**Background**

Pizzerias and small bakeries make several batches of dough a day in cramped rooms with ordinary sockets. They need a floor-standing spiral dough mixer that one person can load, run and empty by hand. We plan 300 a year, at a middle price.

**Goals**

- Bowl of at least 60 litres to the brim, for batches up to 40 kg.
- Spiral speed adjustable from 100 to at least 220 rpm. The spiral turns 8 to 11 times for each turn of the bowl, the same way.
- Stiffest dough: 60 Nm at the spiral together with 130 Nm at the bowl. Ordinary dough takes about 60% of that.
- Spiral 3 to 8 mm from bowl wall and floor, so that no flour stays unmixed.
- Life of 6,000 kneading hours, mostly on ordinary dough.
- Bowl rim no higher than 750 mm.
- A guard over the bowl that lifts with under 30 N, stays open by itself and cuts the drive before a 40 mm gap opens. Nothing restarts until the operator commands it.

**Constraints**

- Supply: 230 V single-phase, 16 A, type F socket.
- Floor space 1,050 x 700 mm; height 1,000 mm with the guard closed. It must roll through a 700 mm door.
- At most 180 kg empty. It must stand steady on tiles uneven by 15 mm.
- Flour dust, splashes and daily wet wiping; food-safe surfaces. EN 453 and EN 60204-1 apply.
- The maker has welding, machining, sheet-metal and painting shops. It buys from foundries, forges, spinners, moulders, wire workers, platers and the usual drive and electrical suppliers.

---

**What the dough asks for**

I size the drive for 70 Nm at the spiral with 150 Nm at the bowl, a little over the brief. At a bowl ratio near 10:1 the bowl needs only about 16 Nm at the spiral's shaft. The structure matters more. The spiral's coil runs at 69 mm radius, so 70 Nm is 70/0.069 = 1,014 N of side force, and the spiral hangs from one end. The bowl feels 150/0.1635 = 917 N at the spiral's axis, once round per turn.

For the bowl I take 500 mm inside. At 450 mm, 60 litres would need 377 mm of depth, and the baker would reach deeper for the dough. With 343 mm from floor to lip, mine holds 67 litres, and the lip stands at 663 mm.

**Fixed head, one motor**

A tilting head would let the bowl come out, but the head with its motor weighs some 60 kg. It would need a hinge, a latch and a counterbalance, and the bowl's drive would have to cross or avoid that hinge. The dough comes out by hand, so head and bowl stay fixed on a welded column.

A separate bowl motor would give only 150 Nm x 2.7 rad/s = 405 W, yet need about 55:1 of gearing and a second control. One motor with chains to the bowl holds the ratio by itself.

The socket is single-phase, and a single-phase motor of this size draws several times its running current at starting. An inverter with a three-phase motor starts softly and also gives the speed range. I choose 2.6 kW at 1,430 rpm: 17.4 Nm. The demand is (70 + 150/9.63) x 56/300 = 16.0 Nm, or about 16.8 with losses.

The motor hangs shaft up in the column. Three XPZ belts, 56:300, drive the spiral. An 08B chain, 15:38, takes the bowl's share to an upright transfer shaft, and a second, 15:57, goes on to the bowl. That makes 9.63:1, all the same way. The large pulley leaves 13 mm to the head's side walls, and an 8 mm belt must pass there, so it cannot grow much. The motor's bridge slides 20 mm each way. The transfer shaft's bearings slide 14 mm outward, which tightens both chains; that takes up more than a pair of links.

**The cantilevered spiral**

The coil's middle lies about 205 mm below the hub's socket. 1,014 N x 205 mm on a 25 mm bar is 136 MPa, reversed every turn. A 20 mm bar would see 265 MPa and fail. A 28 mm bar would see 96 MPa. I stay at 25 mm, because 60% of that torque, more than ordinary dough takes, brings it near 81 MPa. The little margin at full torque stays open until a thicker bar is worked out. The bar is shrunk 30 mm into its hub, so the socket carries the bending and the weld above only torque.

The spiral and bowl shafts each run in two 6307 bearings 55 mm apart. The spiral's lower one carries about 1,014 x 325/55 = 6.0 kN before belt pull. I estimate 9,000 hours at full torque. A lip seal faces the dough, and the housings' screw holes are blind.

A fixed 50 x 15 mm bar in the bowl's middle strips dough that would climb the spiral. It stands about 15 mm from the spiral's sweep. At 12 mm thick, 400 N at 303 mm would put 104 MPa on its foot, where I allow 74 MPa; at 15 mm it is 67 MPa.

**Bowl and frame at 300 a year**

Press tools for a bowl would not pay back at this volume. Spinning 2.5 mm stainless 304 needs a former and a generous floor radius, here 40 mm outside. A rolled tube stiffens the rim. A 12 mm disc under the floor spreads the drive, centred by a plug in the hole on which the bowl was spun. At the disc's edge a 2 mm floor would see a range of about 103 MPa at full load, and there too I allow 74 MPa. Bending falls with the square of the thickness, so 2.5 mm brings it to about 66 MPa. The shaft's flange is welded from both sides, because the side force bends that joint once each turn.

The frame is mild steel, laser-cut, folded, MIG welded and powder coated: 3 mm walls, a 6 mm base deck and a 10 mm head deck, which holds the spiral's spindle. The laser-cut edges of covers and brackets are deburred before coating, because the baker wipes along them every day. Laser holes carry no spindle bearings; their seats are bored in sand-cast housings. The large pulley is cast too. The spiral's and the bowl's shafts are turned, with bearing seats ground. Motor, inverter, bearings, belts, chains, castors, switches and filters are bought.

**A guard that can be seen through**

A sheet lid would hide the dough. I weld the guard from 8 and 5 mm stainless wire, open between the hoops so that the baker can watch. It swings 123°, past upright, and leans on two stops. A cam on its axle works a positive-opening switch. The switch trips after 1.5° of lift; at the front that adds 14 mm to the 9 mm already there.

The emergency stop drops the mains contactor. Guard switch, timer and stop also hold a run relay, which pulls in again only with the selector at 0.

**Standing still**

Four swivel castors carry the machine, the front pair braked. Their 260 mm track is narrow for a bowl this wide, so a screw foot on each side stands at 251 mm from the middle. The feet sit 24 mm ahead of the bowl's axis, which keeps the dough's weight behind them.

**Putting it together**

Weld and coat the frame. Build both spindles on the bench and screw them to the decks. Fit the transfer shaft, wheels and chains, then bridge and motor. Bowl, spiral and breaker bar follow, then the guard and its switch. Key on the large pulley, slide the motor in, lay the belts and tension them. Fit electrics, control plate and feet, close the covers and screw in the castors.

**Check against the brief**

- Bowl volume: met, 67 litres against 60. Batch: met; 40 kg weigh 392 N, and the bowl is rated for 600 N.
- Speed: met at the top, 248 rpm against 220, with the inverter limited to 46.5 Hz. At 50 Hz it would make 267 rpm, so the works locks that setting. 100 rpm needs about 20 Hz at full torque; motor heating there is to be settled with its maker and tested.
- Ratio: met, 9.63 within 8 to 11, same way.
- Torque: met by the motor; 60 Nm with 130 Nm takes about 14.4 of its 17.4 Nm, losses included. Whether three belts hold it on a 56 mm pulley is to be checked in the maker's tables and tested.
- Spiral clearance: about 5 mm to wall and floor as drawn. Not shown at work: the spiral's bending and the spun bowl's runout must be worked out against the 3 to 8 mm asked.
- Life: missed, because the spiral at its socket has little margin if full torque lasts. At 60% load its 81 MPa must still be set against 304's fatigue strength at a shrink fit, and some of the hours go on stiffer dough. Before release the share of those hours must be settled, and the spiral's bar, its shrink fit and its hub worked out for them. The bowl's floor at the disc's edge, at about 66 MPa, and the breaker bar's foot, at 67 MPa, come within about a tenth of the 74 MPa that I allow at full load, so their loads must be measured. The life of all three is to be tested.
- Rim height: met, 663 of 750 mm.
- Guard: trip met, at 23 of 40 mm. The inverter then brakes for a second before it switches the torque off, and a normal lift passes 40 mm by then. So the cut comes too late: missed. A lock that holds the guard until the spiral stands must be worked out, and tested. It stays open past upright. Lifting force is about 10 N by estimate, to be tested.
- No restart: met by the circuit, to be proved on each machine.
- Supply: met, 2,900 W or 12.6 of 16 A.
- Floor space: met, 930 of 1,050 mm with the rear castors trailing backward, by 560 of 700 mm over the feet. That also passes the door.
- Height: met, 877 of 1,000 mm. The guard needs about 1,320 mm as it swings.
- Mass: met, about 161 of 180 kg by my sum of the pieces, which the specification carries. The figure still needs a weighing.
- Uneven floor: met for 15 mm; the feet reach 34 mm past floor level before their lock nuts meet the brackets.
- Flour dust, wiping and splashes: dough touches stainless steel; a food-safe paint for the head above it must still be specified, and the sealing is to be tested.
- EN 60204-1: to be tested. EN 453: missed in the guard's openings. The widest opening at the guard's centre front is about 38 mm. EN ISO 13857 asks 850 mm behind so wide a slot, and the spiral is nearer, so closer hoops or cross wires must be worked out.
- Price: not costed.

Two more cautions. A dead jam of the bowl at full motor torque would bring the transfer shaft near yield, and an inverter left free could give more than that. The works therefore sets its torque limit to the motor's rated 17.4 Nm, which still covers the 16.8 Nm of full load. The shaft's margin there, shock included, must be worked out, and the shaft thickened if it falls short. And the model doesn't yet have a spiral socket worked out for the stiffer dough.

design.py (build123d, millimetres) builds the pieces and their assembly, and ends with product, the parts list, where each made piece names the folder of its shop programs. Part 1 of 3:

FILE: design.py
"""Spiral dough mixer, 60 litres, with fixed head and bowl. The origin lies on the floor under the bowl's axis."""
from math import acos, asin, cos, degrees, hypot, pi, radians, sin, tan

from build123d import *


# Frame. A plan is (front x, rear x, half width); its top edges are ground welds, drawn square
COVER, PANEL, WALL, BRACKET, DECK = 1.5, 2, 3, 4, 6  # sheet thicknesses; each bends at a radius of its thickness
NOSE, FIT_UP = 50, 0.1
CLINCH = {4: (5.4, 7.9, 2), 5: (6.4, 8.7, 2), 6: (8.7, 11, 4)}  # hole, body and height of the nuts pressed into the column
SEAM_SIDE, SEAM_REAR = 130, 40  # butt welds on the far side and the back
BASE, BASE_Z, BASE_H = (-137, 628, 178), 100, 160
HEAD, HEAD_Z, HEAD_H = (-15, 635, 168), 723, 150
HEAD_DECK = 10  # the spiral's spindle stands in it
COLUMN_Z, DECK_Z, LID_Z = BASE_Z + BASE_H, HEAD_Z + HEAD_DECK, HEAD_Z + HEAD_H
COLUMN_H = HEAD_Z - COLUMN_Z
COLUMN_FRONT, COLUMN_REAR, COLUMN_HALF, COLUMN_FLANGE = 280, 622, 163, 24
CHEEK_X, FILLER_X = 232, 198  # the filler plates stand 4 off the bowl
FILLER_SCREWS = [(246, 337), (246, 639)]  # a filler plate on each side
LID_INSET, RIM_INSET = 5, 24
LID_SCREWS = [(x, y) for x in (66, 344, 622) for y in (-153, 153)]
REAR_SCREWS = [(y, COLUMN_Z + COLUMN_H / 2 + z) for y in (-148, 148) for z in (-200, 0, 200)]
FAN, FAN_T, FAN_HOLES, FAN_AT = 120, 25, 105, (-60, -140)  # in the rear cover
INLET, OUTLET = (FAN_AT, FAN_HOLES), ((0, 105), 180)  # filters, by centre and screw pitch: in at the inverter, out by the motor
FILTER_T, FILTER_BASE, FILTER_RIM = 14, 3, 10
FAN_SCREWS, OUTLET_SCREWS = ([(x + i * pitch / 2, y + j * pitch / 2) for i in (-1, 1) for j in (-1, 1)] for (x, y), pitch in (INLET, OUTLET))
CASTOR_PLATES, BELLY_LAP = (-25, 535), 20  # inner edges of the two plates
BELLY_SCREWS = [(x, y) for x in (CASTOR_PLATES[0] - BELLY_LAP / 2, CASTOR_PLATES[1] + BELLY_LAP / 2) for y in (-80, 80)]
RATING, RATING_AT = (100, 63), (562, 793)

# Castors (x, y, swivel angle) and stabilisers
CASTORS = [(-72, -130, 0), (-72, 130, 0), (585, -130, 26), (585, 130, 26)]
WHEEL_R, TRAIL, PEDAL_PIN = 37.5, 32, (-30, 80)
WELD_HOLE = {10: 12.5, 12: 14.8}  # for the collars of DIN 929 weld nuts
FOOT_X, FOOT_Y, FOOT_Z, FOOT_HEX, KNOB_Z = -24, 251, 21, 34, 142
SPARE_X, STAB_T, STAB_BEND, STAB_W, STAB_H, STAB_OUT, STAB_Z = 557, 5, 7.5, 76, 73, 92, BASE_Z - 2
FOOT_UP = STAB_Z - 8 - FOOT_Z - FOOT_HEX  # until the hexagon meets the weld nut
STAB_HOLES = [(x, z) for x in (-29, 29) for z in (124, 160)]

# Bowl and tools
BOWL_R, BOWL_T, BOWL_Z, BOWL_CORNER, RIM_D, RIM_WALL, RIM_Z = 250, 2.5, 317.5, 40, 16, 1.5, 652.5
DISC_D, DISC_T, FLANGE_D, FLANGE_T, BOWL_PCD, SPIGOT_D, SPIGOT_H = 320, 12, 200, 9, 170, 25, 3
WELD_VEE, WELD_LEG = 5, 7  # the flange is welded from both sides: in a countersink below its face, and by a fillet under it
LAND_D, LAND_L = 49, WELD_LEG + 1.5  # the bowl shaft's land for that fillet, outside the seal
PLUG_L = 10  # centres the disc on the hole by which the bowl is spun
FLANGE_Z = BOWL_Z - DISC_T - FLANGE_T
SPIRAL_X, SPIRAL_D, COIL_R, COIL_PITCH, SPIRAL_BEND, SPIRAL_TURN = 163.5, 25, 69, 260, 50, 20
KNEE_Z, COIL_Z, COIL_LEAD, COIL_ANGLE = 620, 530, 60, 231
HUB_D, HUB_T, HUB_Z, HUB_PCD, HUB_SPIGOT, SHAFT_FLANGE_T = 84, 14, 668, 60, 40, 12
SOCKET_D, SOCKET_TIP, SOCKET_L, SHRINK, SINK_D = 38, 30, 16, 0.03, 18  # the hub's neck, and the countersink for ISO 10642 M8
BAR_W, BAR_T, BAR_AT, BAR_TURN, BAR_Z = 50, 15, (42, -15), 15, 326
BAR_FOOT, BAR_FOOT_T, BAR_SCREWS = (70, 74), 10, [(x, y) for x in (-22, 22) for y in (-24, 24)]

# Drive: motor, three XPZ belts 56:300, spiral; 08B chains 15:38 to the transfer shaft and 15:57 to the bowl
SPIRAL_NM, BOWL_NM = 70, 150  # rated torques; together they take 16.8 of the motor's 17.4 Nm. At the inverter's top, 46.5 Hz, the spiral makes 248 rpm
TRANSFER_X, MOTOR_X, MOTOR_Z, MOTOR_D, MOTOR_SHAFT, MOTOR_PCD = 331.5, 505.5, 793, 190, 28, 130
BRIDGE_L, BRIDGE_HALF, BRIDGE_FOOT = 140, 102, 141
BELT_SLOT = 40  # the motor slides 20 in to take the belts, and 20 out to tighten them
TAKE_UP, CHAIN_SLACK = 15, 1  # the transfer shaft slides 1 in and 14 out: more than a pair of links, which is then taken out
BRIDGE_BOLTS = [(MOTOR_X + x, y) for x in (-34, 34) for y in (-125, 125)]
BEARING_D, BEARING_OD, BEARING_W, SEAL_D, SEAL_OD, SEAL_W = 35, 80, 21, 48, 62, 7  # 6307-2RS C3; lip seal 48 x 62 x 7
SEATS, HOUSING_SEAT, RELIEF = (BEARING_D + 0.01, BEARING_D + 0.003), BEARING_OD - 0.005, 0.4  # k5 at the nose, j5 behind it, K7; both are relieved between the bearings
SEAL_LEAD_D, SEAL_LEAD_L, SEAL_STOP = 44.5, 4, 56  # lead-in cone to DIN 3760, and the bore of the seal's shoulder
LIP, SPACER_L, HOUSING_L, HOUSING_D = 10, 34, 95, 100
HOUSING_FLANGE_D, HOUSING_FLANGE_T, HOUSING_PCD, HOUSING_THREAD = 144, 27, 122, 18
STACK = LIP + 2 * BEARING_W + SPACER_L  # from the housing's nose to the first wheel
RELIEF_Z = (LIP + BEARING_W + 1, STACK - BEARING_W - 1)
SPACER_D, SPACER_WALL = 44, 4
CLIP_D, CLIP_W = 83.5, 2.65  # groove for a DIN 472 ring, 80
SPIRAL_NOSE, BOWL_NOSE = HEAD_Z - HOUSING_FLANGE_T, COLUMN_Z + HOUSING_FLANGE_T
BORE, SLIP = 30, 0.03
KEY_W, KEY_H, KEY_SEAT, KEY_TOP, SHORT_KEY, LONG_KEY, MOTOR_KEY = 8, 7, 4, 3.3, 22, 40, 34  # DIN 6885 A
PITCH, ROLLER, TOOTH_W, SMALL_Z, HEAD_WHEEL_Z, BOWL_WHEEL_Z = 12.7, 8.51, 7.2, 15, 38, 57  # ISO 606, 08B-1
ROLLER_SEAT, TOOTH_TIP, TOOTH_TAPER, TAPER_ANGLE = 4.35, 2.2, 3, 15  # the teeth end 2.2 outside the pitch circle, and their sides taper from 3 inside it
SPROCKET_L, SPROCKET_HUB, WHEEL_HUB, WHEEL_SEAT, BOWL_HUB_L = 28, 45, 56, 48, 48
PIN_D, PIN_L, PIN_Z = 8, 45, 12  # the transfer shaft is too long for the mill, so it has spring pins in place of keys
UPPER_Z, LOWER_Z = SPIRAL_NOSE + STACK, BOWL_NOSE - STACK  # where the sprockets' hubs begin
TRANSFER_Z, TRANSFER_L = LOWER_Z - SPROCKET_L, UPPER_Z - LOWER_Z + 2 * SPROCKET_L
UNIT_BOLTS, UNIT_FOOT, UNIT_GRUB = [(0, -58.5), (0, 58.5)], 13, 35  # UCFL206; both units lie in the column, and are reached through the control plate's window
NUT_PLATE = (56, 160, 12)
SMALL_PD, LARGE_PD, BELT_W, BELT_H, GROOVE_DEPTH = 56, 300, 9.7, 8, 10  # SPZ flanks to ISO 4183; 1 shallower, for wall over the motor's keyway
SMALL_VEE, LARGE_VEE = 34, 38
PULLEY_W, PULLEY_L, PULLEY_HUB, PULLEY_RIM, PULLEY_WEB, GROOVES = 40, 50, 58, 17, 8, (8, 20, 32)
PULLEY_NECK, PULLEY_NECK_L = 46, 7
PULLEY_MID, PULLEY_HOLES, DRAFT = PULLEY_L - PULLEY_W / 2, (6, 84, 33), tan(radians(3))  # holes: number, circle and own radius
PULLEY_Z = UPPER_Z + SPROCKET_L
PULLEY_TOP = PULLEY_Z + PULLEY_L
WASHER_D, END_PLAY, END_THREAD = 42, 1, 24

# Guard
PIVOT_X, PIVOT_Z, GUARD_OPEN = 270, 764, 123
BOW_D, WIRE_D, BOW_X, BOW_Y, BOW_NOSE, BOW_BEND = 8, 5, -52, 186, 64, 12
POST_X, RING_X, RING_Z = 180, -272, 676
TOP_HOOP_X, TOP_HOOP_Y, TOP_HOOP_Z = -86, 120, PIVOT_Z - (BOW_D + WIRE_D) / 2
HOOP_FRONTS, GUARD_SLOPE = (-126, -156, -186, -216, -246), 23
SIDE_RIB_Z, SIDE_RIB_SLOPE, SIDE_RIB_L = 749.5, 31.1, 142
PIVOT_D, PIVOT_L, PIVOT_Y, AXLE_D, BUSH_OD, GRUB_Y = 25, 30, 169.5, 14, 16, 178
CAM_D, CAM_FLAT, CAM_T, CAM_BOSS, CAM_L, CAM_LEVER = 58, 20, 10, 28, 24, 19
SWITCH_W, SWITCH_TRAVEL, PRETRAVEL = 30, 6, 1.3  # with the guard down the plunger is already pressed in by 1.3 of the 1.8 at which it trips
PAD_Y, PAD_W, PAD_H, PAD_FOOT, PAD_SLOT = 152, 44, 70, 54, 6
STOP_D, STOP_L, STOP_BORE = 20, 24, 7
STOPS = [(77, PIVOT_Z - (BOW_D + STOP_D) / 2), (308, 797)]  # down and open, on each side
SWITCH_AT = (PIVOT_X + CAM_FLAT, PAD_Y - SWITCH_W / 2, PIVOT_Z + CAM_LEVER)  # the plunger's tip
CAM_Y, SWITCH_BACK, SWITCH_SCREWS = SWITCH_AT[1] + CAM_T / 2, 50, [(0, -10), (0, 10)]
PAD_X = SWITCH_AT[0] - PRETRAVEL + SWITCH_BACK
PAD_SCREWS = [(PAD_X + x, PAD_Y - 42) for x in (-11, 11)]

# Controls and electrics
PLATE, PLATE_T, PLATE_AT, WINDOW = (192, 168), 2.5, (456, 517), (160, 140)
GASKET_T, GASKET_GAP, GASKET_LIP, GASKET_STOP = 3, 2, 2.5, 8  # closed-cell foam, squeezed by a third down to four spacers
PLATE_Y = -COLUMN_HALF - GASKET_GAP - PLATE_T
PLATE_SCREWS = [(x, y) for x in (-89, 89) for y in (-76, 76)]
SELECTOR, SPEED, STOP, TIMER = (-49, 41), (47, 41), (-49, -41), (47, -41)
STEM_L, STOP_TRAVEL = 18.3, 4  # the stems of selector and pressed stop reach their contact blocks
DIAL_SWEEP, DIAL_SET, TICK_W, TICK_DEPTH = 270, 90, 0.3, 0.3
DIALS = [(SPEED, 22, 26, 10), (TIMER, 23, 28, 13)]  # centre, radii and number of ticks
RACK_X, RACK_W, RACK_H, RACK_FOOT = 405, 264, 188, 36
RACK_BOLTS = [(RACK_X + 22, y) for y in (-110, 110)]
INVERTER, CONTACTOR, TERMINALS = (-68, 98, 120, 130, 140), (5, 125, 18, 70, 60), (112, 125, 30, 50, 40)  # y, z, width, height, depth
RELAY, FUSE, CONTROL_FUSE = (34, 125, 36, 70, 60), (64, 125, 18, 70, 60), (84, 125, 18, 70, 60)
RACK_SCREWS = [(u[0], u[1] + s * (u[3] / 2 + 6)) for u in (INVERTER, CONTACTOR, RELAY, FUSE, CONTROL_FUSE, TERMINALS) for s in (-1, 1)]
LAMP_AT, GROMMET_AT, GLAND_AT, EARTH_AT, PLUG_AT = (55, 85), (400, 120), (570, 300), (520, 125), (640, 420, 18.5)
LID_BOND, REAR_BOND = (590, 120), (70, -90)  # earth studs

UP = (Align.CENTER, Align.CENTER, Align.MIN)
DOWN = (Align.CENTER, Align.CENTER, Align.MAX)


def polar(diameter, turn=45):
    """Four places on a bolt circle."""
    return [(diameter / 2 * cos(radians(turn + a)), diameter / 2 * sin(radians(turn + a))) for a in range(0, 360, 90)]


def turned(*corners):
    """A body of revolution about z from its (radius, z) corners."""
    with BuildPart() as body:
        with BuildSketch(Plane.XZ):
            Polygon(*corners, align=None)
        revolve(axis=Axis.Z)
    return body.part


def ring(outside, bore, height, z=0):
    return turned((bore / 2, z), (outside / 2, z), (outside / 2, z + height), (bore / 2, z + height))


def corners(plan, inset):
    """The corners of base or head, from the near rear one round the nose."""
    front, rear, half, nose = plan[0] + inset, plan[1] - inset, plan[2] - inset, NOSE - inset * (2 - 2**0.5)
    return [(rear, -half), (front + nose, -half), (front, nose - half), (front, half - nose), (front + nose, half), (rear, half)]


def outline(plan, inset):
    with BuildSketch() as shape:
        Polygon(*corners(plan, inset)[::-1], align=None)
        fillet(shape.vertices(), WALL)
    return shape.sketch


def folded(line, t, width, radius=None):
    """Sheet folded along its middle line, standing on z = 0."""
    with BuildPart() as sheet:
        with BuildSketch():
            with BuildLine():
                FilletPolyline(*line, radius=(radius or t) + t / 2)
            trace(line_width=t)
        extrude(amount=width)
    return sheet.part


def wall_lines(plan):
    """Middle lines of the wall round the nose and of the one that closes it."""
    c = corners(plan, WALL / 2)
    rear_seam, side_seam = (c[0][0], c[0][1] + SEAM_REAR), (c[4][0] + SEAM_SIDE, c[4][1])
    return [rear_seam, *c[:5], side_seam], [side_seam, c[5], rear_seam]


def bent_rod(path, d):
    with BuildPart() as rod:
        with BuildSketch(Plane(path @ 0, z_dir=path % 0)):
            Circle(d / 2)
        sweep(path=path)
    return rod.part


# ---------------------------------------------------------------- frame
BASE_LINES, HEAD_LINES = wall_lines(BASE), wall_lines(HEAD)
SIDE_LINE = [(CHEEK_X, WALL / 2 - COLUMN_HALF), (COLUMN_REAR - WALL / 2, WALL / 2 - COLUMN_HALF), (COLUMN_REAR - WALL / 2, COLUMN_FLANGE - COLUMN_HALF)]
FAR_SIDE_LINE = [(x, -y) for x, y in SIDE_LINE]


def base_wall(line):
    with BuildPart() as wall:
        add(folded(line, WALL, BASE_H))
        with Locations(Plane.XZ), Locations([(x + dx, z - BASE_Z) for x in (FOOT_X, SPARE_X) for dx, z in STAB_HOLES]):
            Hole(3.3)
    return wall.part


def make_base_wall():
    return base_wall(BASE_LINES[0])


def make_base_back():
    return base_wall(BASE_LINES[1])


def head_wall(line):
    with BuildPart() as wall:
        add(folded(line, WALL, HEAD_H))
        for d, places in ((6.6, STOPS), (BUSH_OD, [(PIVOT_X, PIVOT_Z)])):
            for x, z in places:
                with Locations(Plane.XZ * Pos(x, z - HEAD_Z)):
                    Hole(d / 2)
    return wall.part


def make_head_wall():
    return head_wall(HEAD_LINES[0])


def make_head_back():
    return head_wall(HEAD_LINES[1])


PAD_LINE = [(-BRACKET / 2, PAD_H), (-BRACKET / 2, BRACKET / 2), (PAD_FOOT, BRACKET / 2)]


def make_switch_pad():
    """An angle on the head's deck; its slots set the point at which the guard switch trips."""
    with BuildPart() as pad:
        add(folded(PAD_LINE, BRACKET, PAD_W))
        with Locations(Plane.YZ * Pos(SWITCH_AT[2] - DECK_Z, PAD_W / 2)), Locations([p[::-1] for p in SWITCH_SCREWS]):
            Hole(2)
        with BuildSketch(Plane.XZ), Locations([(PAD_Y - y, PAD_W / 2 + PAD_X - x) for x, y in PAD_SCREWS]):
            SlotCenterToCenter(PAD_SLOT, 5.5, rotation=90)
        extrude(amount=-BRACKET, mode=Mode.SUBTRACT)
    return pad.part


def deck(plan, shaft_x):
    """A deck with the seat of a bearing housing and the slots in which the transfer shaft tightens the chains."""
    with BuildSketch() as shape:
        add(outline(plan, WALL + FIT_UP))
        with Locations((shaft_x, 0)):
            Circle(HOUSING_D / 2 + 0.25, mode=Mode.SUBTRACT)
            with Locations(polar(HOUSING_PCD)):
                Circle(5.5, mode=Mode.SUBTRACT)
        with Locations((TRANSFER_X + TAKE_UP / 2 - CHAIN_SLACK, 0)):
            SlotCenterToCenter(TAKE_UP, BORE + 4, mode=Mode.SUBTRACT)
            with Locations(UNIT_BOLTS):
                SlotCenterToCenter(TAKE_UP, 15.5, mode=Mode.SUBTRACT)
    return shape.sketch


def make_base_deck():
    with BuildPart() as plate:
        extrude(deck(BASE, 0), DECK)
        with Locations(*RACK_BOLTS, EARTH_AT):
            Hole(3)
    return plate.part


def make_head_deck():
    with BuildPart() as plate:
        with BuildSketch():
            add(deck(HEAD, SPIRAL_X))
            with Locations((MOTOR_X, 0)):
                SlotCenterToCenter(BELT_SLOT, MOTOR_D + 6, mode=Mode.SUBTRACT)
        extrude(amount=HEAD_DECK)
        with Locations([Pos(*BAR_AT) * Rot(Z=BAR_TURN) * Pos(*p) for p in BAR_SCREWS]):
            Hole(4.5)
        with Locations(BRIDGE_BOLTS):
            Hole(4)
        with Locations(PAD_SCREWS):
            Hole(2.5)
        with Locations(LAMP_AT, GROMMET_AT):
            Hole(10.25)
    return plate.part


def make_nut_plate():
    """Slides behind a deck's slots and takes both bolts of a flange bearing."""
    with BuildPart() as plate:
        with BuildSketch():
            RectangleRounded(*NUT_PLATE[:2], 12)
        extrude(amount=NUT_PLATE[2])
        Hole(BORE / 2 + 1)
        with Locations(UNIT_BOLTS):
            Hole(7)
    return plate.part


def castor_plate(edge, keep, castors, screws):
    with BuildPart() as plate:
        extrude(outline(BASE, WALL + FIT_UP), DECK)
        split(bisect_by=Plane.YZ.offset(edge), keep=keep)
        with Locations([c[:2] for c in castors]):
            Hole(WELD_HOLE[12] / 2)
        with Locations(screws):
            Hole(2.5)
    return plate.part


def make_front_castor_plate():
    return castor_plate(CASTOR_PLATES[0], Keep.BOTTOM, CASTORS[:2], BELLY_SCREWS[:2])


def make_rear_castor_plate():
    return castor_plate(CASTOR_PLATES[1], Keep.TOP, CASTORS[2:], BELLY_SCREWS[2:])


def make_belly_plate():
    with BuildPart() as plate:
        with BuildSketch(), Locations((sum(CASTOR_PLATES) / 2, 0)):
            RectangleRounded(CASTOR_PLATES[1] - CASTOR_PLATES[0] + 2 * BELLY_LAP, 2 * (BASE[2] - 4), 4)
        extrude(amount=COVER)
        with Locations(BELLY_SCREWS):
            Hole(2.75)
    return plate.part


def column_side(line):
    with BuildPart() as side:
        add(folded(line, WALL, COLUMN_H))
        with Locations([Plane.XZ * Pos(x, z - COLUMN_Z) for x, z in FILLER_SCREWS]):
            Hole(CLINCH[6][0] / 2)
        with Locations([Plane.YZ.offset(COLUMN_REAR) * Pos(y, z - COLUMN_Z) for y, z in REAR_SCREWS]):
            Hole(CLINCH[5][0] / 2)
    return side.part


def make_column_side():
    with BuildPart() as side:
        add(column_side(SIDE_LINE))
        with BuildSketch(Plane.XZ), Locations((PLATE_AT[0], PLATE_AT[1] - COLUMN_Z)):
            RectangleRounded(*WINDOW, 5)
            with Locations(PLATE_SCREWS):
                Circle(CLINCH[4][0] / 2)
        extrude(amount=COLUMN_HALF, mode=Mode.SUBTRACT)
    return side.part


def make_column_far_side():
    with BuildPart() as side:
        add(column_side(FAR_SIDE_LINE))
        with Locations(Plane.XZ * Pos(GLAND_AT[0], GLAND_AT[1] - COLUMN_Z)):
            Hole(8.25)
    return side.part


def make_column_front():
    with BuildPart() as plate:
        Box(2 * (COLUMN_HALF - WALL - FIT_UP), COLUMN_H, WALL, align=(Align.CENTER, Align.MIN, Align.MIN))
    return plate.part


def make_head_rim():
    with BuildPart() as rim:
        with BuildSketch():
            add(outline(HEAD, WALL + FIT_UP))
            add(outline(HEAD, RIM_INSET), mode=Mode.SUBTRACT)
            with Locations((SPIRAL_X, 0)):
                Circle(LARGE_PD / 2 + BELT_H + 3, mode=Mode.SUBTRACT)  # lets the large pulley in, and a belt over its rim
        extrude(amount=DECK)
        with Locations(LID_SCREWS):
            Hole(2.5)
    return rim.part


def make_lid():
    with BuildPart() as lid:
        extrude(outline(HEAD, LID_INSET), COVER)
        with Locations(LID_SCREWS):
            Hole(2.75)
    return lid.part


def make_rear_cover():
    with BuildPart() as cover:
        with BuildSketch():
            RectangleRounded(2 * (COLUMN_HALF - 2 * WALL), COLUMN_H - 4, 4)
            with Locations(OUTLET[0]):
                RectangleRounded(OUTLET[1] - FILTER_RIM, OUTLET[1] - FILTER_RIM, 12, mode=Mode.SUBTRACT)
            with Locations(FAN_AT):
                Circle(FAN / 2 - 2, mode=Mode.SUBTRACT)
        extrude(amount=COVER)
        with Locations(*FAN_SCREWS, *OUTLET_SCREWS):
            Hole(2.25)
        with Locations([(y, z - COLUMN_Z - COLUMN_H / 2) for y, z in REAR_SCREWS]):
            Hole(2.75)
    return cover.part


def make_filler_plate():
    with BuildPart() as plate:
        with BuildSketch():
            with Locations((FILLER_X, COLUMN_Z + 1.5)):
                RectangleRounded(COLUMN_FRONT - FILLER_X, COLUMN_H - 3, 2, align=Align.MIN)
            with Locations((FILLER_X, RIM_Z)):
                RectangleRounded(40, RIM_D + 14, 8, mode=Mode.SUBTRACT)  # clears the bowl's rim
        extrude(amount=PANEL)
        with Locations(FILLER_SCREWS):
            Hole(3.3)
    return plate.part


def make_rating_plate():
    with BuildPart() as plate:
        with BuildSketch():
            RectangleRounded(*RATING, 2)
        extrude(amount=0.5)
    return plate.part


STAB_LINE = [(STAB_T / 2, STAB_H), (STAB_T / 2, STAB_T / 2), (STAB_OUT, STAB_T / 2)]

def make_stabiliser_bracket():
    with BuildPart() as bracket:
        add(folded(STAB_LINE, STAB_T, STAB_W, STAB_BEND))
        fillet(bracket.edges().filter_by(Axis.X).group_by(Axis.Y)[-1] + bracket.edges().filter_by(Axis.Y).group_by(Axis.X)[-1], 8)
        with Locations([Plane.YZ * Pos(z - STAB_Z, STAB_W / 2 + x) for x, z in STAB_HOLES]):
            Hole(3.3)
        with Locations(Plane.XZ * Pos(FOOT_Y - BASE[2], STAB_W / 2)):
            Hole(WELD_HOLE[10] / 2)
    return bracket.part

BRIDGE_H = MOTOR_Z - DECK_Z + BRACKET / 2
BRIDGE_LINE = [(s * x, y) for s in (-1, 1) for x, y in [(BRIDGE_FOOT, BRACKET / 2), (BRIDGE_HALF, BRACKET / 2), (BRIDGE_HALF, BRIDGE_H)][::-s]]


def make_motor_bridge():
    """Takes an IEC 100 B14 flange; its slots tighten the belts."""
    with BuildPart() as bridge:
        add(folded(BRIDGE_LINE, BRACKET, BRIDGE_L))
        with BuildSketch(Plane.XZ), Locations((0, BRIDGE_L / 2)):
            Circle(55.25)
            with Locations(polar(MOTOR_PCD)):
                Circle(4.5)
            with Locations([(y, x - MOTOR_X) for x, y in BRIDGE_BOLTS]):
                SlotCenterToCenter(BELT_SLOT, 9, rotation=90)
        extrude(amount=-2 * BRIDGE_H, mode=Mode.SUBTRACT)
    return bridge.part


RACK_LINE = [(-BRACKET / 2, RACK_H), (-BRACKET / 2, BRACKET / 2), (RACK_FOOT, BRACKET / 2)]


def make_electrics_plate():
    with BuildPart() as plate:
        add(folded(RACK_LINE, BRACKET, RACK_W))
        with Locations([Plane.YZ * Pos(z, RACK_W / 2 - y) for y, z in RACK_SCREWS]):
            Hole(2)
        with Locations([Plane.XZ * Pos(x - RACK_X, RACK_W / 2 - y) for x, y in RACK_BOLTS]):
            Hole(3.3)
    return plate.part


TICKS = [[Vector(*at) + Vector(0, r).rotate(Axis.Z, DIAL_SWEEP * (k / (count - 1) - 0.5)) for r in (r0, r1)] for at, r0, r1, count in DIALS for k in range(count)]
TICKS.append([Vector(*SELECTOR) + Vector(0, r) for r in (22, 30)])


def make_control_plate():
    with BuildPart() as plate:
        with BuildSketch():
            RectangleRounded(*PLATE, 3)
        extrude(amount=PLATE_T)
        with Locations(SELECTOR, STOP):
            Hole(22.3 / 2)  # IEC 60947-5-1 panel hole
        with Locations(SPEED, TIMER):
            Hole(5.25)
        with Locations(PLATE_SCREWS):
            Hole(2.25)
        with BuildSketch(Plane.XY.offset(PLATE_T)):
            for a, b in TICKS:
                SlotCenterPoint((a + b) / 2, b, TICK_W)
        extrude(amount=-TICK_DEPTH, mode=Mode.SUBTRACT)
    return plate.part


def make_panel_gasket():
    with BuildPart() as gasket:
        with BuildSketch():
            RectangleRounded(PLATE[0] + 2 * GASKET_LIP, PLATE[1] + 2 * GASKET_LIP, 5)
            RectangleRounded(*WINDOW, 5, mode=Mode.SUBTRACT)
        extrude(amount=GASKET_T)
        with Locations(PLATE_SCREWS):
            Hole(GASKET_STOP / 2 + 0.25)
    return gasket.part


# ---------------------------------------------------------------- bowl and tools
RIM_R = BOWL_R + BOWL_T + RIM_D / 2
BOWL_BOLTS, HUB_BOLTS = polar(BOWL_PCD), polar(HUB_PCD, SPIRAL_TURN + 10)


def make_bowl():
    """Spun; its lip rolls out over the rim tube."""
    wall, lip = BOWL_R + BOWL_T, RIM_Z - BOWL_Z + RIM_D / 2
    with BuildPart() as bowl:
        with BuildSketch(Plane.XZ):
            with BuildLine():
                for t in (0, BOWL_T):
                    Line((SPIGOT_D / 2, t), (wall - BOWL_CORNER, t))
                    CenterArc((wall - BOWL_CORNER, BOWL_CORNER), BOWL_CORNER - t, 270, 90)
                    Line((wall - t, BOWL_CORNER), (wall - t, RIM_Z - BOWL_Z))
                    CenterArc((RIM_R, RIM_Z - BOWL_Z), RIM_D / 2 + t, 90, 90)
                Line((SPIGOT_D / 2, 0), (SPIGOT_D / 2, BOWL_T))
                Line((RIM_R, lip), (RIM_R, lip + BOWL_T))
            make_face()
        revolve(axis=Axis.Z)
    return bowl.part


def make_bowl_plug():
    with BuildPart() as plug:
        Cylinder(SPIGOT_D / 2, PLUG_L, align=UP)
    return plug.part


def make_bowl_rim():
    with BuildPart() as rim:
        Torus(RIM_R, RIM_D / 2)
        Torus(RIM_R, RIM_D / 2 - RIM_WALL, mode=Mode.SUBTRACT)
    return rim.part


def disc(d, t, places, bolt):
    with BuildPart() as plate:
        Cylinder(d / 2, t, align=UP)
        Hole(SPIGOT_D / 2)
        with Locations(places):
            Hole(bolt / 2)
    return plate.part


def make_bowl_disc():
    return disc(DISC_D, DISC_T, BOWL_BOLTS, 10)


def make_bowl_flange():
    with BuildPart() as flange:
        add(disc(FLANGE_D, FLANGE_T, BOWL_BOLTS, 11))
        with Locations((0, 0, FLANGE_T)):
            CounterSinkHole(SPIGOT_D / 2, SPIGOT_D / 2 + WELD_VEE, FLANGE_T, 90)
    return flange.part


def make_spiral_hub():
    """Shrunk onto the spiral's shank. The socket bears the bending; the weld lies at the shank's upper end, and takes only torque."""
    with BuildPart() as hub:
        Cylinder(HUB_D / 2, HUB_T, align=UP)
        Cylinder((HUB_SPIGOT - SLIP) / 2, HUB_T + SPIGOT_H, align=UP)
        Cone(SOCKET_TIP / 2, SOCKET_D / 2, SOCKET_L, align=DOWN)
        Hole((SPIRAL_D - SHRINK) / 2)
        with Locations([Pos(*p) * Rot(X=180) for p in HUB_BOLTS]):
            CounterSinkHole(4.5, SINK_D / 2, HUB_T, 90)
    return hub.part


def spiral_path():
    """Down the axis, out through two bends, round a left-handed coil, and in at the toe."""
    drop = COIL_PITCH * COIL_ANGLE / 360
    coil = Pos(Z=COIL_Z - HUB_Z - drop) * Rot(Z=COIL_ANGLE) * Edge.make_helix(COIL_PITCH, drop, COIL_R, lefthand=True)
    neck = FilletPolyline((0, 0, HUB_T), (0, 0, KNEE_Z - HUB_Z), coil @ 1 + (coil % 1) * COIL_LEAD, coil @ 1, radius=SPIRAL_BEND)
    end, way = coil @ 0, -(coil % 0)
    toe = Edge.make_tangent_arc(end, way, end + (way - Vector(end.X, end.Y) / COIL_R) * SPIRAL_BEND)
    return Wire([*neck.edges(), coil, toe])


def make_spiral():
    return bent_rod(spiral_path(), SPIRAL_D)


def make_breaker_bar():
    top = HEAD_Z - BAR_FOOT_T - BAR_Z
    with BuildPart() as bar:
        with BuildSketch() as shape:
            Polygon((-BAR_W, 0), (BAR_W / 2, 0), (BAR_W / 2, top), (-BAR_W / 2, top), (-BAR_W / 2, 45), (-BAR_W, 20), align=None)
            fillet(shape.vertices().filter_by(lambda v: v.Y < top - 1), 8)
        extrude(amount=BAR_T)
    return bar.part


def make_bar_foot():
    with BuildPart() as foot:
        with BuildSketch():
            RectangleRounded(*BAR_FOOT, 10)
        extrude(amount=BAR_FOOT_T)
        with Locations(BAR_SCREWS):
            Hole(4)
    return foot.part


# ---------------------------------------------------------------- drive
def key_seat(z, length, d=BORE):
    """The pocket for a round-ended key on the +x side of a shaft."""
    with BuildPart() as seat:
        with BuildSketch(Plane.YZ.offset(d / 2 - KEY_SEAT)), Locations((0, z)):
            SlotOverall(length, KEY_W, rotation=90)
        extrude(amount=KEY_H)
    return seat.part


def keyed_bore(d=BORE):
    with BuildPart() as bore:
        with BuildSketch():
            Circle(d / 2)
            Rectangle(d / 2 + KEY_TOP, KEY_W, align=(Align.MIN, Align.CENTER))
        extrude(amount=100, both=True)
    return bore.part


def shaft_steps(collar, end, stock=0):
    """(radius, z) from the collar on which the seal runs, over both bearing seats, to the wheels' end. z = 0 is the housing's nose."""
    seal, (near, far), wheel = SEAL_D / 2 + stock, (d / 2 + stock for d in SEATS), (BORE - SLIP) / 2
    cone = SEAL_LEAD_L * (2 * seal - SEAL_LEAD_D) / (SEAL_D - SEAL_LEAD_D)
    seats = [(near, LIP)] if stock else [(near, LIP), (near, RELIEF_Z[0]), *SHAFT_RELIEF, (far, RELIEF_Z[1])]
    return [(seal, collar), (seal, LIP - cone), (SEAL_LEAD_D / 2, LIP), *seats, (far, STACK - 2 - stock), (far - stock - 1, STACK - 1), (wheel, STACK - 1), (wheel, end - 1), (wheel - 1, end)]


SHAFT_RELIEF = [((BEARING_D - RELIEF) / 2, z) for z in (RELIEF_Z[0] + 1, RELIEF_Z[1] - 1)]
SPIRAL_END, BOWL_END = PULLEY_TOP - SPIRAL_NOSE - END_PLAY, STACK + BOWL_HUB_L - END_PLAY
SPIRAL_FACE, BOWL_FACE = HUB_Z + HUB_T - SPIRAL_NOSE, BOWL_NOSE - FLANGE_Z
BOWL_COLLAR = BOWL_FACE + LAND_L
SPROCKET_KEY, PULLEY_KEY, BOWL_KEY = STACK + SPROCKET_L / 2 - 0.5, STACK + SPROCKET_L + PULLEY_L / 2, (STACK + BOWL_END) / 2


def end_hole(z, d=10, depth=END_THREAD, spare=6):
    """A blind tapped hole down from z, with the rest of its core hole."""
    core = {8: 6.8, 10: 8.5}[d] / 2
    return turned((0, z), (0, z - depth - spare - 0.6 * core), (core, z - depth - spare), (core, z - depth), (d / 2, z - depth), (d / 2, z))


def make_spiral_shaft():
    floor, back = SPIRAL_FACE + SPIGOT_H + 0.5, SPIRAL_FACE + SHAFT_FLANGE_T
    with BuildPart() as shaft:
        add(turned((0, floor), (HUB_SPIGOT / 2, floor), (HUB_SPIGOT / 2, SPIRAL_FACE), (HUB_D / 2, SPIRAL_FACE), (HUB_D / 2, back), *shaft_steps(back, SPIRAL_END), (0, SPIRAL_END)))
        add([key_seat(SPROCKET_KEY, SHORT_KEY), key_seat(PULLEY_KEY, LONG_KEY), end_hole(SPIRAL_END)], mode=Mode.SUBTRACT)
        with Locations(HUB_BOLTS):
            Hole(4)
    return shaft.part


def make_bowl_shaft():
    spigot, tip = (SPIGOT_D - SLIP) / 2, BOWL_FACE - FLANGE_T - SPIGOT_H
    with BuildPart() as shaft:
        add(turned((0, tip), (spigot, tip), (spigot, BOWL_FACE), (LAND_D / 2, BOWL_FACE), (LAND_D / 2, BOWL_COLLAR), *shaft_steps(BOWL_COLLAR, BOWL_END), (0, BOWL_END)))
        add([key_seat(BOWL_KEY, LONG_KEY), end_hole(BOWL_END)], mode=Mode.SUBTRACT)
    return shaft.part


TRANSFER_PINS = (SPROCKET_L - PIN_Z, TRANSFER_L - SPROCKET_L + PIN_Z)


def make_transfer_shaft():
    with BuildPart() as shaft:
        Cylinder(BORE / 2, TRANSFER_L, align=UP)  # bright bar, h9
        with Locations([Plane.XZ * Pos(0, z) for z in TRANSFER_PINS]):
            Hole(PIN_D / 2)
    return shaft.part


HOUSING_RELIEF = [((BEARING_OD + RELIEF) / 2, RELIEF_Z[0]), ((BEARING_OD + RELIEF) / 2, RELIEF_Z[1] - 4), (HOUSING_SEAT / 2, RELIEF_Z[1])]


def make_bearing_housing():
    """Its holes are blind, so that the face toward the dough is closed."""
    with BuildPart() as housing:
        Cylinder(HOUSING_D / 2, HOUSING_L, align=UP)
        Cylinder(HOUSING_FLANGE_D / 2, HOUSING_FLANGE_T, align=UP)
        with Locations((0, 0, HOUSING_L)):
            CounterBoreHole(SEAL_STOP / 2, HOUSING_SEAT / 2, HOUSING_L - LIP)
        for d, start, end in ((SEAL_OD, 0, SEAL_W), (CLIP_D, STACK, STACK + CLIP_W)):
            with Locations((0, 0, start)):
                Cylinder(d / 2, end - start, align=UP, mode=Mode.SUBTRACT)
        add(turned((0, RELIEF_Z[0]), *HOUSING_RELIEF, (0, RELIEF_Z[1])), mode=Mode.SUBTRACT)
        with Locations(polar(HOUSING_PCD)):
            add(end_hole(HOUSING_FLANGE_T, 10, HOUSING_THREAD, 3), mode=Mode.SUBTRACT)
    return housing.part


def make_bearing_spacer():
    return ring(SPACER_D, SPACER_D - 2 * SPACER_WALL, SPACER_L)


def make_end_washer():
    return ring(WASHER_D, 11, BRACKET)


def pitch_radius(z):
    return PITCH / 2 / sin(pi / z)


def tooth(z):
    """The edges of one roller seat, its two flanks and the next tip. Seating angle and flank radius lie within ISO 606."""
    roller, top = Vector(pitch_radius(z), 0), pitch_radius(z) + TOOTH_TIP
    seating, flank = 135 - 90 / z, 0.14 * ROLLER * (z + 2)
    way = Vector(-1, 0).rotate(Axis.Z, -seating / 2)
    root, centre = roller + way * ROLLER_SEAT, roller + way * (ROLLER_SEAT + flank)
    tip = centre.normalized().rotate(Axis.Z, -degrees(acos((centre.length**2 + top**2 - flank**2) / (2 * centre.length * top)))) * top
    low_root, low_tip = (Vector(p.X, -p.Y) for p in (root, tip))
    with BuildLine(mode=Mode.PRIVATE) as line:
        RadiusArc(low_tip, low_root, -flank)
        ThreePointArc(low_root, roller - Vector(ROLLER_SEAT, 0), root)
        RadiusArc(root, tip, -flank)
        Line(tip, low_tip.rotate(Axis.Z, 360 / z))
    return line.edges()


def taper(z, r):
    """How far each side of the teeth lies back at a radius, to lead the chain's plates on."""
    return (r - pitch_radius(z) + TOOTH_TAPER) * tan(radians(TAPER_ANGLE))


def teeth(z):
    one, inner, outer = tooth(z), pitch_radius(z) - TOOTH_TAPER, pitch_radius(z) + TOOTH_TAPER
    with BuildPart() as wheel:
        extrude(Face(Wire([e.rotate(Axis.Z, 360 * k / z) for k in range(z) for e in one])), TOOTH_W, dir=(0, 0, 1))
        add(turned((0, 0), (inner, 0), (outer, taper(z, outer)), (outer, TOOTH_W - taper(z, outer)), (inner, TOOTH_W), (0, TOOTH_W)), mode=Mode.INTERSECT)
    return wheel.part


PIN = Plane.XZ * Pos(0, PIN_Z)
WHEEL_STEP, WHEEL_SHOULDER = 3, SPROCKET_L - TOOTH_W


def fixed(wheel, pinned):
    """Bored, with a cross pin's hole or a keyway."""
    with BuildPart() as part:
        add(wheel)
        if pinned:
            Hole(BORE / 2)
            with Locations(PIN):
                Hole(PIN_D / 2)
        else:
            add(keyed_bore(), mode=Mode.SUBTRACT)
    return part.part


def make_sprocket(pinned):
    with BuildPart() as sprocket:
        Cylinder(SPROCKET_HUB / 2, WHEEL_SHOULDER, align=UP)
        add(Pos(Z=WHEEL_SHOULDER) * teeth(SMALL_Z))
    return fixed(sprocket.part, pinned)


def make_wheel_hub(length, pinned):
    with BuildPart() as hub:
        Cylinder(SPROCKET_HUB / 2, WHEEL_STEP, align=UP)
        with Locations((0, 0, WHEEL_STEP)):
            Cylinder(WHEEL_HUB / 2, WHEEL_SHOULDER - WHEEL_STEP, align=UP)
        with Locations((0, 0, WHEEL_SHOULDER)):
            Cylinder((WHEEL_SEAT - FIT_UP) / 2, length - WHEEL_SHOULDER, align=UP)
    return fixed(hub.part, pinned)


def wheel_holes(z):
    """They hold the blank while its teeth are cut."""
    return polar(2 * pitch_radius(z) - 50)


def chain_wheel(z):
    with BuildPart() as wheel:
        add(teeth(z))
        Hole(WHEEL_SEAT / 2)
        with Locations(wheel_holes(z)):
            Hole(3.3)
    return wheel.part


def make_head_wheel():
    return chain_wheel(HEAD_WHEEL_Z)


def make_bowl_wheel():
    return chain_wheel(BOWL_WHEEL_Z)


def vee(pd, z, depth, angle=LARGE_VEE, play=0):
    """(radius, z) corners of a belt's groove."""
    top, bottom = BELT_W / 2 - play, BELT_W / 2 - play - depth * tan(radians(angle / 2))
    return [(pd / 2 + 2, z - top), (pd / 2 + 2, z + top), (pd / 2 + 2 - depth, z + bottom), (pd / 2 + 2 - depth, z - bottom)]


MOTOR_PULLEY_L = PULLEY_TOP - MOTOR_Z


def make_motor_pulley():
    with BuildPart() as pulley:
        Cylinder(PULLEY_NECK / 2, MOTOR_PULLEY_L, align=UP)
        with Locations((0, 0, MOTOR_PULLEY_L)):
            Cylinder(SMALL_PD / 2 + 2, PULLEY_W, align=DOWN)
        add([turned(*vee(SMALL_PD, MOTOR_PULLEY_L - z, GROOVE_DEPTH, SMALL_VEE)) for z in GROOVES], mode=Mode.SUBTRACT)
        add(keyed_bore(MOTOR_SHAFT), mode=Mode.SUBTRACT)
    return pulley.part


def pulley_body(stock=0):
    """The casting's rim, web and hub, with stock on the faces that are turned."""
    outer, inner, hub, web = LARGE_PD / 2 + 2 + stock, LARGE_PD / 2 + 2 - PULLEY_RIM, PULLEY_HUB / 2, PULLEY_WEB / 2
    side, below = PULLEY_W / 2 + stock, PULLEY_MID + stock
    rim = outer + (side * DRAFT if stock else 0)
    upper = [(rim, 0), (outer, side), (inner + side * DRAFT, side), (inner + web * DRAFT, web), (hub - web * DRAFT, web), (hub - side * DRAFT, side), (0, side)]
    lower = [(0, -below), (hub - below * DRAFT, -below), *[(r, -z) for r, z in upper[4:0:-1]]]
    count, radius, hole = PULLEY_HOLES
    with BuildPart() as body:
        with BuildSketch(Plane.XZ) as section:
            Polygon(*upper, *lower, align=None)
            fillet(section.vertices().filter_by(lambda v: abs(abs(v.Y) - web) < 0.01), 5)
        revolve(axis=Axis.Z)
        with PolarLocations(radius, count):
            add(turned((0, -web), (hole + web * DRAFT, -web), (hole, 0), (hole + web * DRAFT, web), (0, web)), mode=Mode.SUBTRACT)
    return Pos(Z=PULLEY_MID) * body.part


def make_spiral_pulley():
    with BuildPart() as pulley:
        add(pulley_body())
        add([turned(*vee(LARGE_PD, PULLEY_L - z, GROOVE_DEPTH)) for z in GROOVES], mode=Mode.SUBTRACT)
        add(ring(PULLEY_HUB, PULLEY_NECK, PULLEY_NECK_L), mode=Mode.SUBTRACT)  # clears the chain
        add(keyed_bore(), mode=Mode.SUBTRACT)
    return pulley.part


# ---------------------------------------------------------------- guard, built about the floor's origin
def hoop_radius(front, x=POST_X, y=BOW_Y, bend=0):
    """Of the arc through its front point and (x, +-y)."""
    return ((x - front) ** 2 + y**2 - bend**2) / (2 * (x - front))


def hoop_z(front):
    return TOP_HOOP_Z + (front - TOP_HOOP_X) * tan(radians(GUARD_SLOPE))


def hoop_path(front, x=POST_X, y=BOW_Y, short=BOW_D / 2):
    r = hoop_radius(front, x, y)
    half = degrees(acos((front + r - x) / r) - short / r)
    return Wire([Edge.make_circle(r, Plane((front + r, 0, hoop_z(front))), 180 - half, 180 + half)])


def bow_path():
    side = [(PIVOT_X - PIVOT_D / 2, BOW_Y), (BOW_X + BOW_NOSE, BOW_Y), (BOW_X, BOW_Y - BOW_NOSE)]
    return Wire(FilletPolyline(*[(x, s * y, PIVOT_Z) for s in (1, -1) for x, y in side[::s]], radius=BOW_BEND).edges())


def guard_ring_path():
    """The lowest hoop, whose ends turn up as the posts."""
    r = hoop_radius(RING_X, bend=BOW_BEND)
    half = degrees(acos((RING_X + r - POST_X) / hypot(r, BOW_BEND)) - asin(BOW_BEND / hypot(r, BOW_BEND)))
    hoop = Edge.make_circle(r, Plane((RING_X + r, 0, RING_Z)), 180 - half, 180 + half)
    knee, top = Vector(POST_X, -BOW_Y, RING_Z + BOW_BEND), Vector(POST_X, -BOW_Y, PIVOT_Z - BOW_D / 2)
    post = [Edge.make_tangent_arc(hoop @ 1, hoop % 1, knee), Edge.make_line(knee, top)]
    return Wire([*[e.mirror(Plane.XZ) for e in post[::-1]], hoop, *post])


def top_hoop_path():
    return hoop_path(TOP_HOOP_X, BOW_X, TOP_HOOP_Y, 0)


def side_rib_path():
    slope = radians(SIDE_RIB_SLOPE)
    return Wire(FilletPolyline((0, 0, PIVOT_Z - BOW_D / 2), (0, 0, SIDE_RIB_Z), (-SIDE_RIB_L * cos(slope), 0, SIDE_RIB_Z - SIDE_RIB_L * sin(slope)), radius=1.5 * WIRE_D).edges())

def make_guard_bow():
    return bent_rod(bow_path(), BOW_D)


def make_guard_ring():
    return bent_rod(guard_ring_path(), BOW_D)


def make_top_hoop():
    return bent_rod(top_hoop_path(), WIRE_D)


def make_hoop(k):
    return bent_rod(hoop_path(HOOP_FRONTS[k]), WIRE_D)


def make_side_rib():
    return bent_rod(side_rib_path(), WIRE_D)


RIB_AT = Pos(TOP_HOOP_X, 0, TOP_HOOP_Z) * Rot(Y=90 - GUARD_SLOPE) * Pos(X=WIRE_D)  # under the hoops
RIB_ENDS = [(RIB_AT.inverse() * Pos(x, 0, z)).position.Z + s * BOW_D / 2 for x, z, s in ((RING_X, RING_Z, 1), (BOW_X, PIVOT_Z, -1))]


def make_front_rib():
    with BuildPart() as rib:
        with BuildSketch(Plane.XY.offset(RIB_ENDS[0])):
            Circle(WIRE_D / 2)
        extrude(amount=RIB_ENDS[1] - RIB_ENDS[0])
    return rib.part

def make_guard_hub():
    with BuildPart() as hub:
        Cylinder(PIVOT_D / 2, PIVOT_L, align=UP)
        Hole(AXLE_D / 2)
        with Locations(Plane.YZ * Pos(0, GRUB_Y - PIVOT_Y)):
            Cylinder(2.5, PIVOT_D, align=UP, mode=Mode.SUBTRACT)  # set screw
    return hub.part


AXLE_HALF, AXLE_FLAT, AXLE_THREAD = PIVOT_Y + PIVOT_L + 0.2, AXLE_D / 2 - 1, 16
CAM_GRUB = CAM_L - 7
AXLE_FLATS = (-GRUB_Y, CAM_GRUB - CAM_Y, GRUB_Y)


def make_guard_axle():
    with BuildPart() as axle:
        Cylinder(AXLE_D / 2, 2 * AXLE_HALF)  # bright bar, h9
        with Locations([(AXLE_FLAT, 0, z) for z in AXLE_FLATS]):
            Box(2, AXLE_D, 8, align=(Align.MIN, Align.CENTER, Align.CENTER), mode=Mode.SUBTRACT)
        add([Rot(X=a) * end_hole(AXLE_HALF, 8, AXLE_THREAD) for a in (0, 180)], mode=Mode.SUBTRACT)
    return axle.part


def make_guard_cam():
    """With the guard down the plunger lies on the flat; 1.5 degrees of lift, 23 between guard and bowl, trip the switch, and the round holds it at 4."""
    with BuildPart() as cam:
        Cylinder(CAM_D / 2, CAM_T, align=UP)
        split(bisect_by=Plane.YZ.offset(CAM_FLAT), keep=Keep.BOTTOM)
        Cylinder(CAM_BOSS / 2, CAM_L, align=UP)
        Hole(AXLE_D / 2)
        with Locations(Plane.YZ * Pos(0, CAM_GRUB)):
            Cylinder(2.5, CAM_D, align=UP, mode=Mode.SUBTRACT)
    return cam.part


def make_guard_stop():
    with BuildPart() as stop:
        Cylinder(STOP_D / 2, STOP_L, align=UP)
        chamfer(stop.edges().sort_by(Axis.Z)[-1], 1)
        with Locations((0, 0, STOP_L)):
            CounterBoreHole(3.3, 5.5, STOP_BORE)
    return stop.part


# ---------------------------------------------------------------- bought parts
FLATS = {4: 7, 6: 10, 8: 13, 10: 16, 14: 21, 20: 30}


def hexagon(flats, height, z=0):
    with BuildPart() as prism:
        with BuildSketch(Plane.XY.offset(z)):
            RegularPolygon(flats / 2, 6, major_radius=False)
        extrude(amount=height)
    return prism.part


def make_bolt(d, length):
    with BuildPart() as bolt:
        add(hexagon(FLATS[d], {6: 4, 8: 5.3, 10: 6.4, 14: 8.8}[d]))
        Cylinder(d / 2, length, align=DOWN)
    return bolt.part


def make_screw(d, length, head, height, edge):
    """Button, pan or cap head."""
    with BuildPart() as screw:
        Cylinder(head / 2, height, align=UP)
        fillet(screw.edges().sort_by(Axis.Z)[-1], edge)
        Cylinder(d / 2, length, align=DOWN)
        add(hexagon(0.65 * d, height, 0.4 * height), mode=Mode.SUBTRACT)
    return screw.part


def make_sunk_screw(d, length):
    head = 1.12 * d
    with BuildPart() as screw:
        add(turned((0, 0), (head, 0), (d / 2, d / 2 - head), (d / 2, -length), (0, -length)))
        add(hexagon(5 * d / 8, 3, -3), mode=Mode.SUBTRACT)
    return screw.part


def make_set_screw(d, length):
    with BuildPart() as screw:
        Cylinder(d / 2, length, align=DOWN)
        chamfer(screw.edges().sort_by(Axis.Z)[0], 0.6)
        add(hexagon(d / 2, 3, -3), mode=Mode.SUBTRACT)
    return screw.part


def make_nut(d, height, flats=None):
    with BuildPart() as nut:
        add(hexagon(flats or FLATS[d], height))
        Hole(d / 2)
    return nut.part


def make_lock_nut(d):
    height, overall = {4: (3.2, 5), 6: (5.2, 7), 8: (6.8, 9.2), 14: (12.8, 17)}[d]
    return make_nut(d, height) + ring(0.94 * FLATS[d], d, overall)


def make_weld_nut(d, height, flats):
    return make_nut(d, height, flats) + ring(WELD_HOLE[d] - 0.1, d, 1.2, -1.2)


def make_clinch_nut(d):
    shank, body, height = CLINCH[d]
    return ring(body, d, height) + ring(shank, d, 0.9, -0.9)


def make_castor_stem():
    return turned((0, BASE_Z - 8), (25, BASE_Z - 8), (25, BASE_Z), (6, BASE_Z), (6, BASE_Z + 22), (0, BASE_Z + 22))


def make_castor_fork():
    with BuildPart() as fork:
        with BuildSketch(Plane.XZ) as side:
            Polygon((-TRAIL - 12, WHEEL_R - 12), (-TRAIL + 12, WHEEL_R - 12), (22, 74), (22, 86), (-TRAIL - 6, 86), align=None)
            fillet(side.vertices().filter_by(lambda v: v.Y < WHEEL_R), 10)
        extrude(amount=20, both=True)
        Box(200, 34, 82, align=UP, mode=Mode.SUBTRACT)
        add(turned((0, 78), (25, 78), (29, 83), (29, 89), (26, BASE_Z - 8.2), (0, BASE_Z - 8.2)))
        with Locations(Plane.XZ * Pos(-TRAIL, WHEEL_R)):
            Cylinder(4, 56)
            add([hexagon(13, 6, 20), hexagon(13, 6, -26)])
    return fork.part


def make_castor_wheel():
    side = [(4.1, 16.5), (10, 16.5), (12, 10), (19, 10), (21, 14), (25, 14)]
    return turned(*[(r, -z) for r, z in side], *side[::-1])


def make_castor_tyre():
    with BuildPart() as tyre:
        add(ring(2 * WHEEL_R, 50, 30, -15))
        fillet(tyre.edges().filter_by(GeomType.CIRCLE).group_by(SortBy.RADIUS)[-1], 10)
    return tyre.part


def make_castor_pedal():
    with BuildPart() as pedal:
        with BuildSketch(Plane.XZ):
            Polygon((-24, 74), (-24, 88), (-56, 88), (-60, 91), (-64, 88), (-88, 88), (-96, 92), (-97, 90), (-88, 85), (-74, 85), (-70, 74), align=None)
        extrude(amount=23, both=True)
        with Locations((-60, 0, 70)):
            Box(100, 41, 15, align=UP, mode=Mode.SUBTRACT)
        with Locations((-30, 0, 70)):
            Box(26, 41, 40, align=UP, mode=Mode.SUBTRACT)
        with Locations((-58, 0, 71)):
            Box(2, 20, 15, align=UP)  # the tongue that bites the tyre
        with Locations([Plane.XZ * Pos(x, PEDAL_PIN[1]) for x in (PEDAL_PIN[0], -62)]), Locations((0, 0, -23.5), (0, 0, 23.5)):
            Cylinder(3, 2)
    return pedal.part


def make_foot_pad():
    return turned((0, 0), (29, 0), (29, 9), (26, 11), (11, 21), (0, 21))


def make_foot_spindle():
    with BuildPart() as spindle:
        add(turned((0, 21), (6, 21), (6, FOOT_HEX - 7), (5, FOOT_HEX), (5, KNOB_Z + 16), (0, KNOB_Z + 16)))
        add(hexagon(14, 7, FOOT_HEX - 7))
    return spindle.part


def make_foot_knob():
    with BuildPart() as knob:
        with BuildSketch(Plane.XY.offset(22)) as lobes:
            Circle(26)
            with PolarLocations(60, 3, 55):
                Circle(44, mode=Mode.SUBTRACT)
            fillet(lobes.vertices(), 3)
        extrude(amount=10)
        fillet(knob.edges().group_by(Axis.Z)[-1], 2)
        add(turned((0, 0), (11, 0), (12.5, 16), (15.5, 22), (0, 22)))
        Cylinder(5, 18, align=UP, mode=Mode.SUBTRACT)
    return knob.part


def make_motor():
    """IEC 100, B14 face at z = 0."""
    with BuildPart() as motor:
        add(turned((0, -320), (MOTOR_D / 2 - 15, -320), (MOTOR_D / 2, -305), (MOTOR_D / 2, -40), (80, -25), (80, 0), (55, 0), (55, 3.5), (30, 3.5), (30, -1), (18, -1), (18, -30), (0, -30)))
        with Locations((0, MOTOR_D / 2, -150)):
            Box(100, 76, 100)  # terminal box
        with Locations(polar(MOTOR_PCD)):
            Cylinder(4, 16, align=DOWN, mode=Mode.SUBTRACT)
    return motor.part


def make_motor_shaft():
    with BuildPart() as shaft:
        add(turned((0, -29.9), (17.95, -29.9), (17.95, 0), (MOTOR_SHAFT / 2, 0), (MOTOR_SHAFT / 2, 60), (0, 60)))
        add([key_seat(MOTOR_KEY, LONG_KEY, MOTOR_SHAFT), end_hole(60, depth=22)], mode=Mode.SUBTRACT)
    return shaft.part


def make_flange_bearing():
    with BuildPart() as unit:
        with BuildSketch():
            Polygon((40, -8), (40, 8), (14, 66), (-14, 66), (-40, 8), (-40, -8), (-14, -66), (14, -66), align=None)
            with Locations(UNIT_BOLTS):
                Circle(15.5)
        extrude(amount=UNIT_FOOT)
        Cylinder(39, 30, align=UP)
        Hole(22.3)
        with Locations(UNIT_BOLTS):
            Hole(8)
    return unit.part


def make_flange_bearing_ring():
    """One of its two set screws is drawn"""
    with BuildPart() as inner:
        add(ring(44.5, BORE, 38, 2))
        with Locations(Plane.YZ * Pos(0, UNIT_GRUB)):
            Cylinder(3, 30, align=UP, mode=Mode.SUBTRACT)
    return inner.part


def loop(r0, r1, centres):
    """The way of a belt or chain round wheels at x = 0 and x = centres."""
    lean = Vector(1, 0).rotate(Axis.Z, degrees(acos((r0 - r1) / centres)))
    a, b = lean * r0, Vector(centres, 0) + lean * r1
    a2, b2 = Vector(a.X, -a.Y), Vector(b.X, -b.Y)
    return Wire([Edge.make_line(b, a), Edge.make_three_point_arc(a, (-r0, 0), a2), Edge.make_line(a2, b2), Edge.make_three_point_arc(b2, (centres + r1, 0), b)])


def band(path, section):
    """Sweeps (outward, z) corners round a loop."""
    start = Plane(path @ 0, x_dir=(path % 0).cross(Vector(0, 0, 1)), z_dir=-(path % 0))
    return Solid.sweep(start * Face(Wire.make_polygon(section)), path)


def make_belt():
    """Drawn all round with the flanks that it takes on the small pulley"""
    return band(loop(LARGE_PD / 2, SMALL_PD / 2, MOTOR_X - SPIRAL_X), vee(0, 0, BELT_H, SMALL_VEE, 0.03))
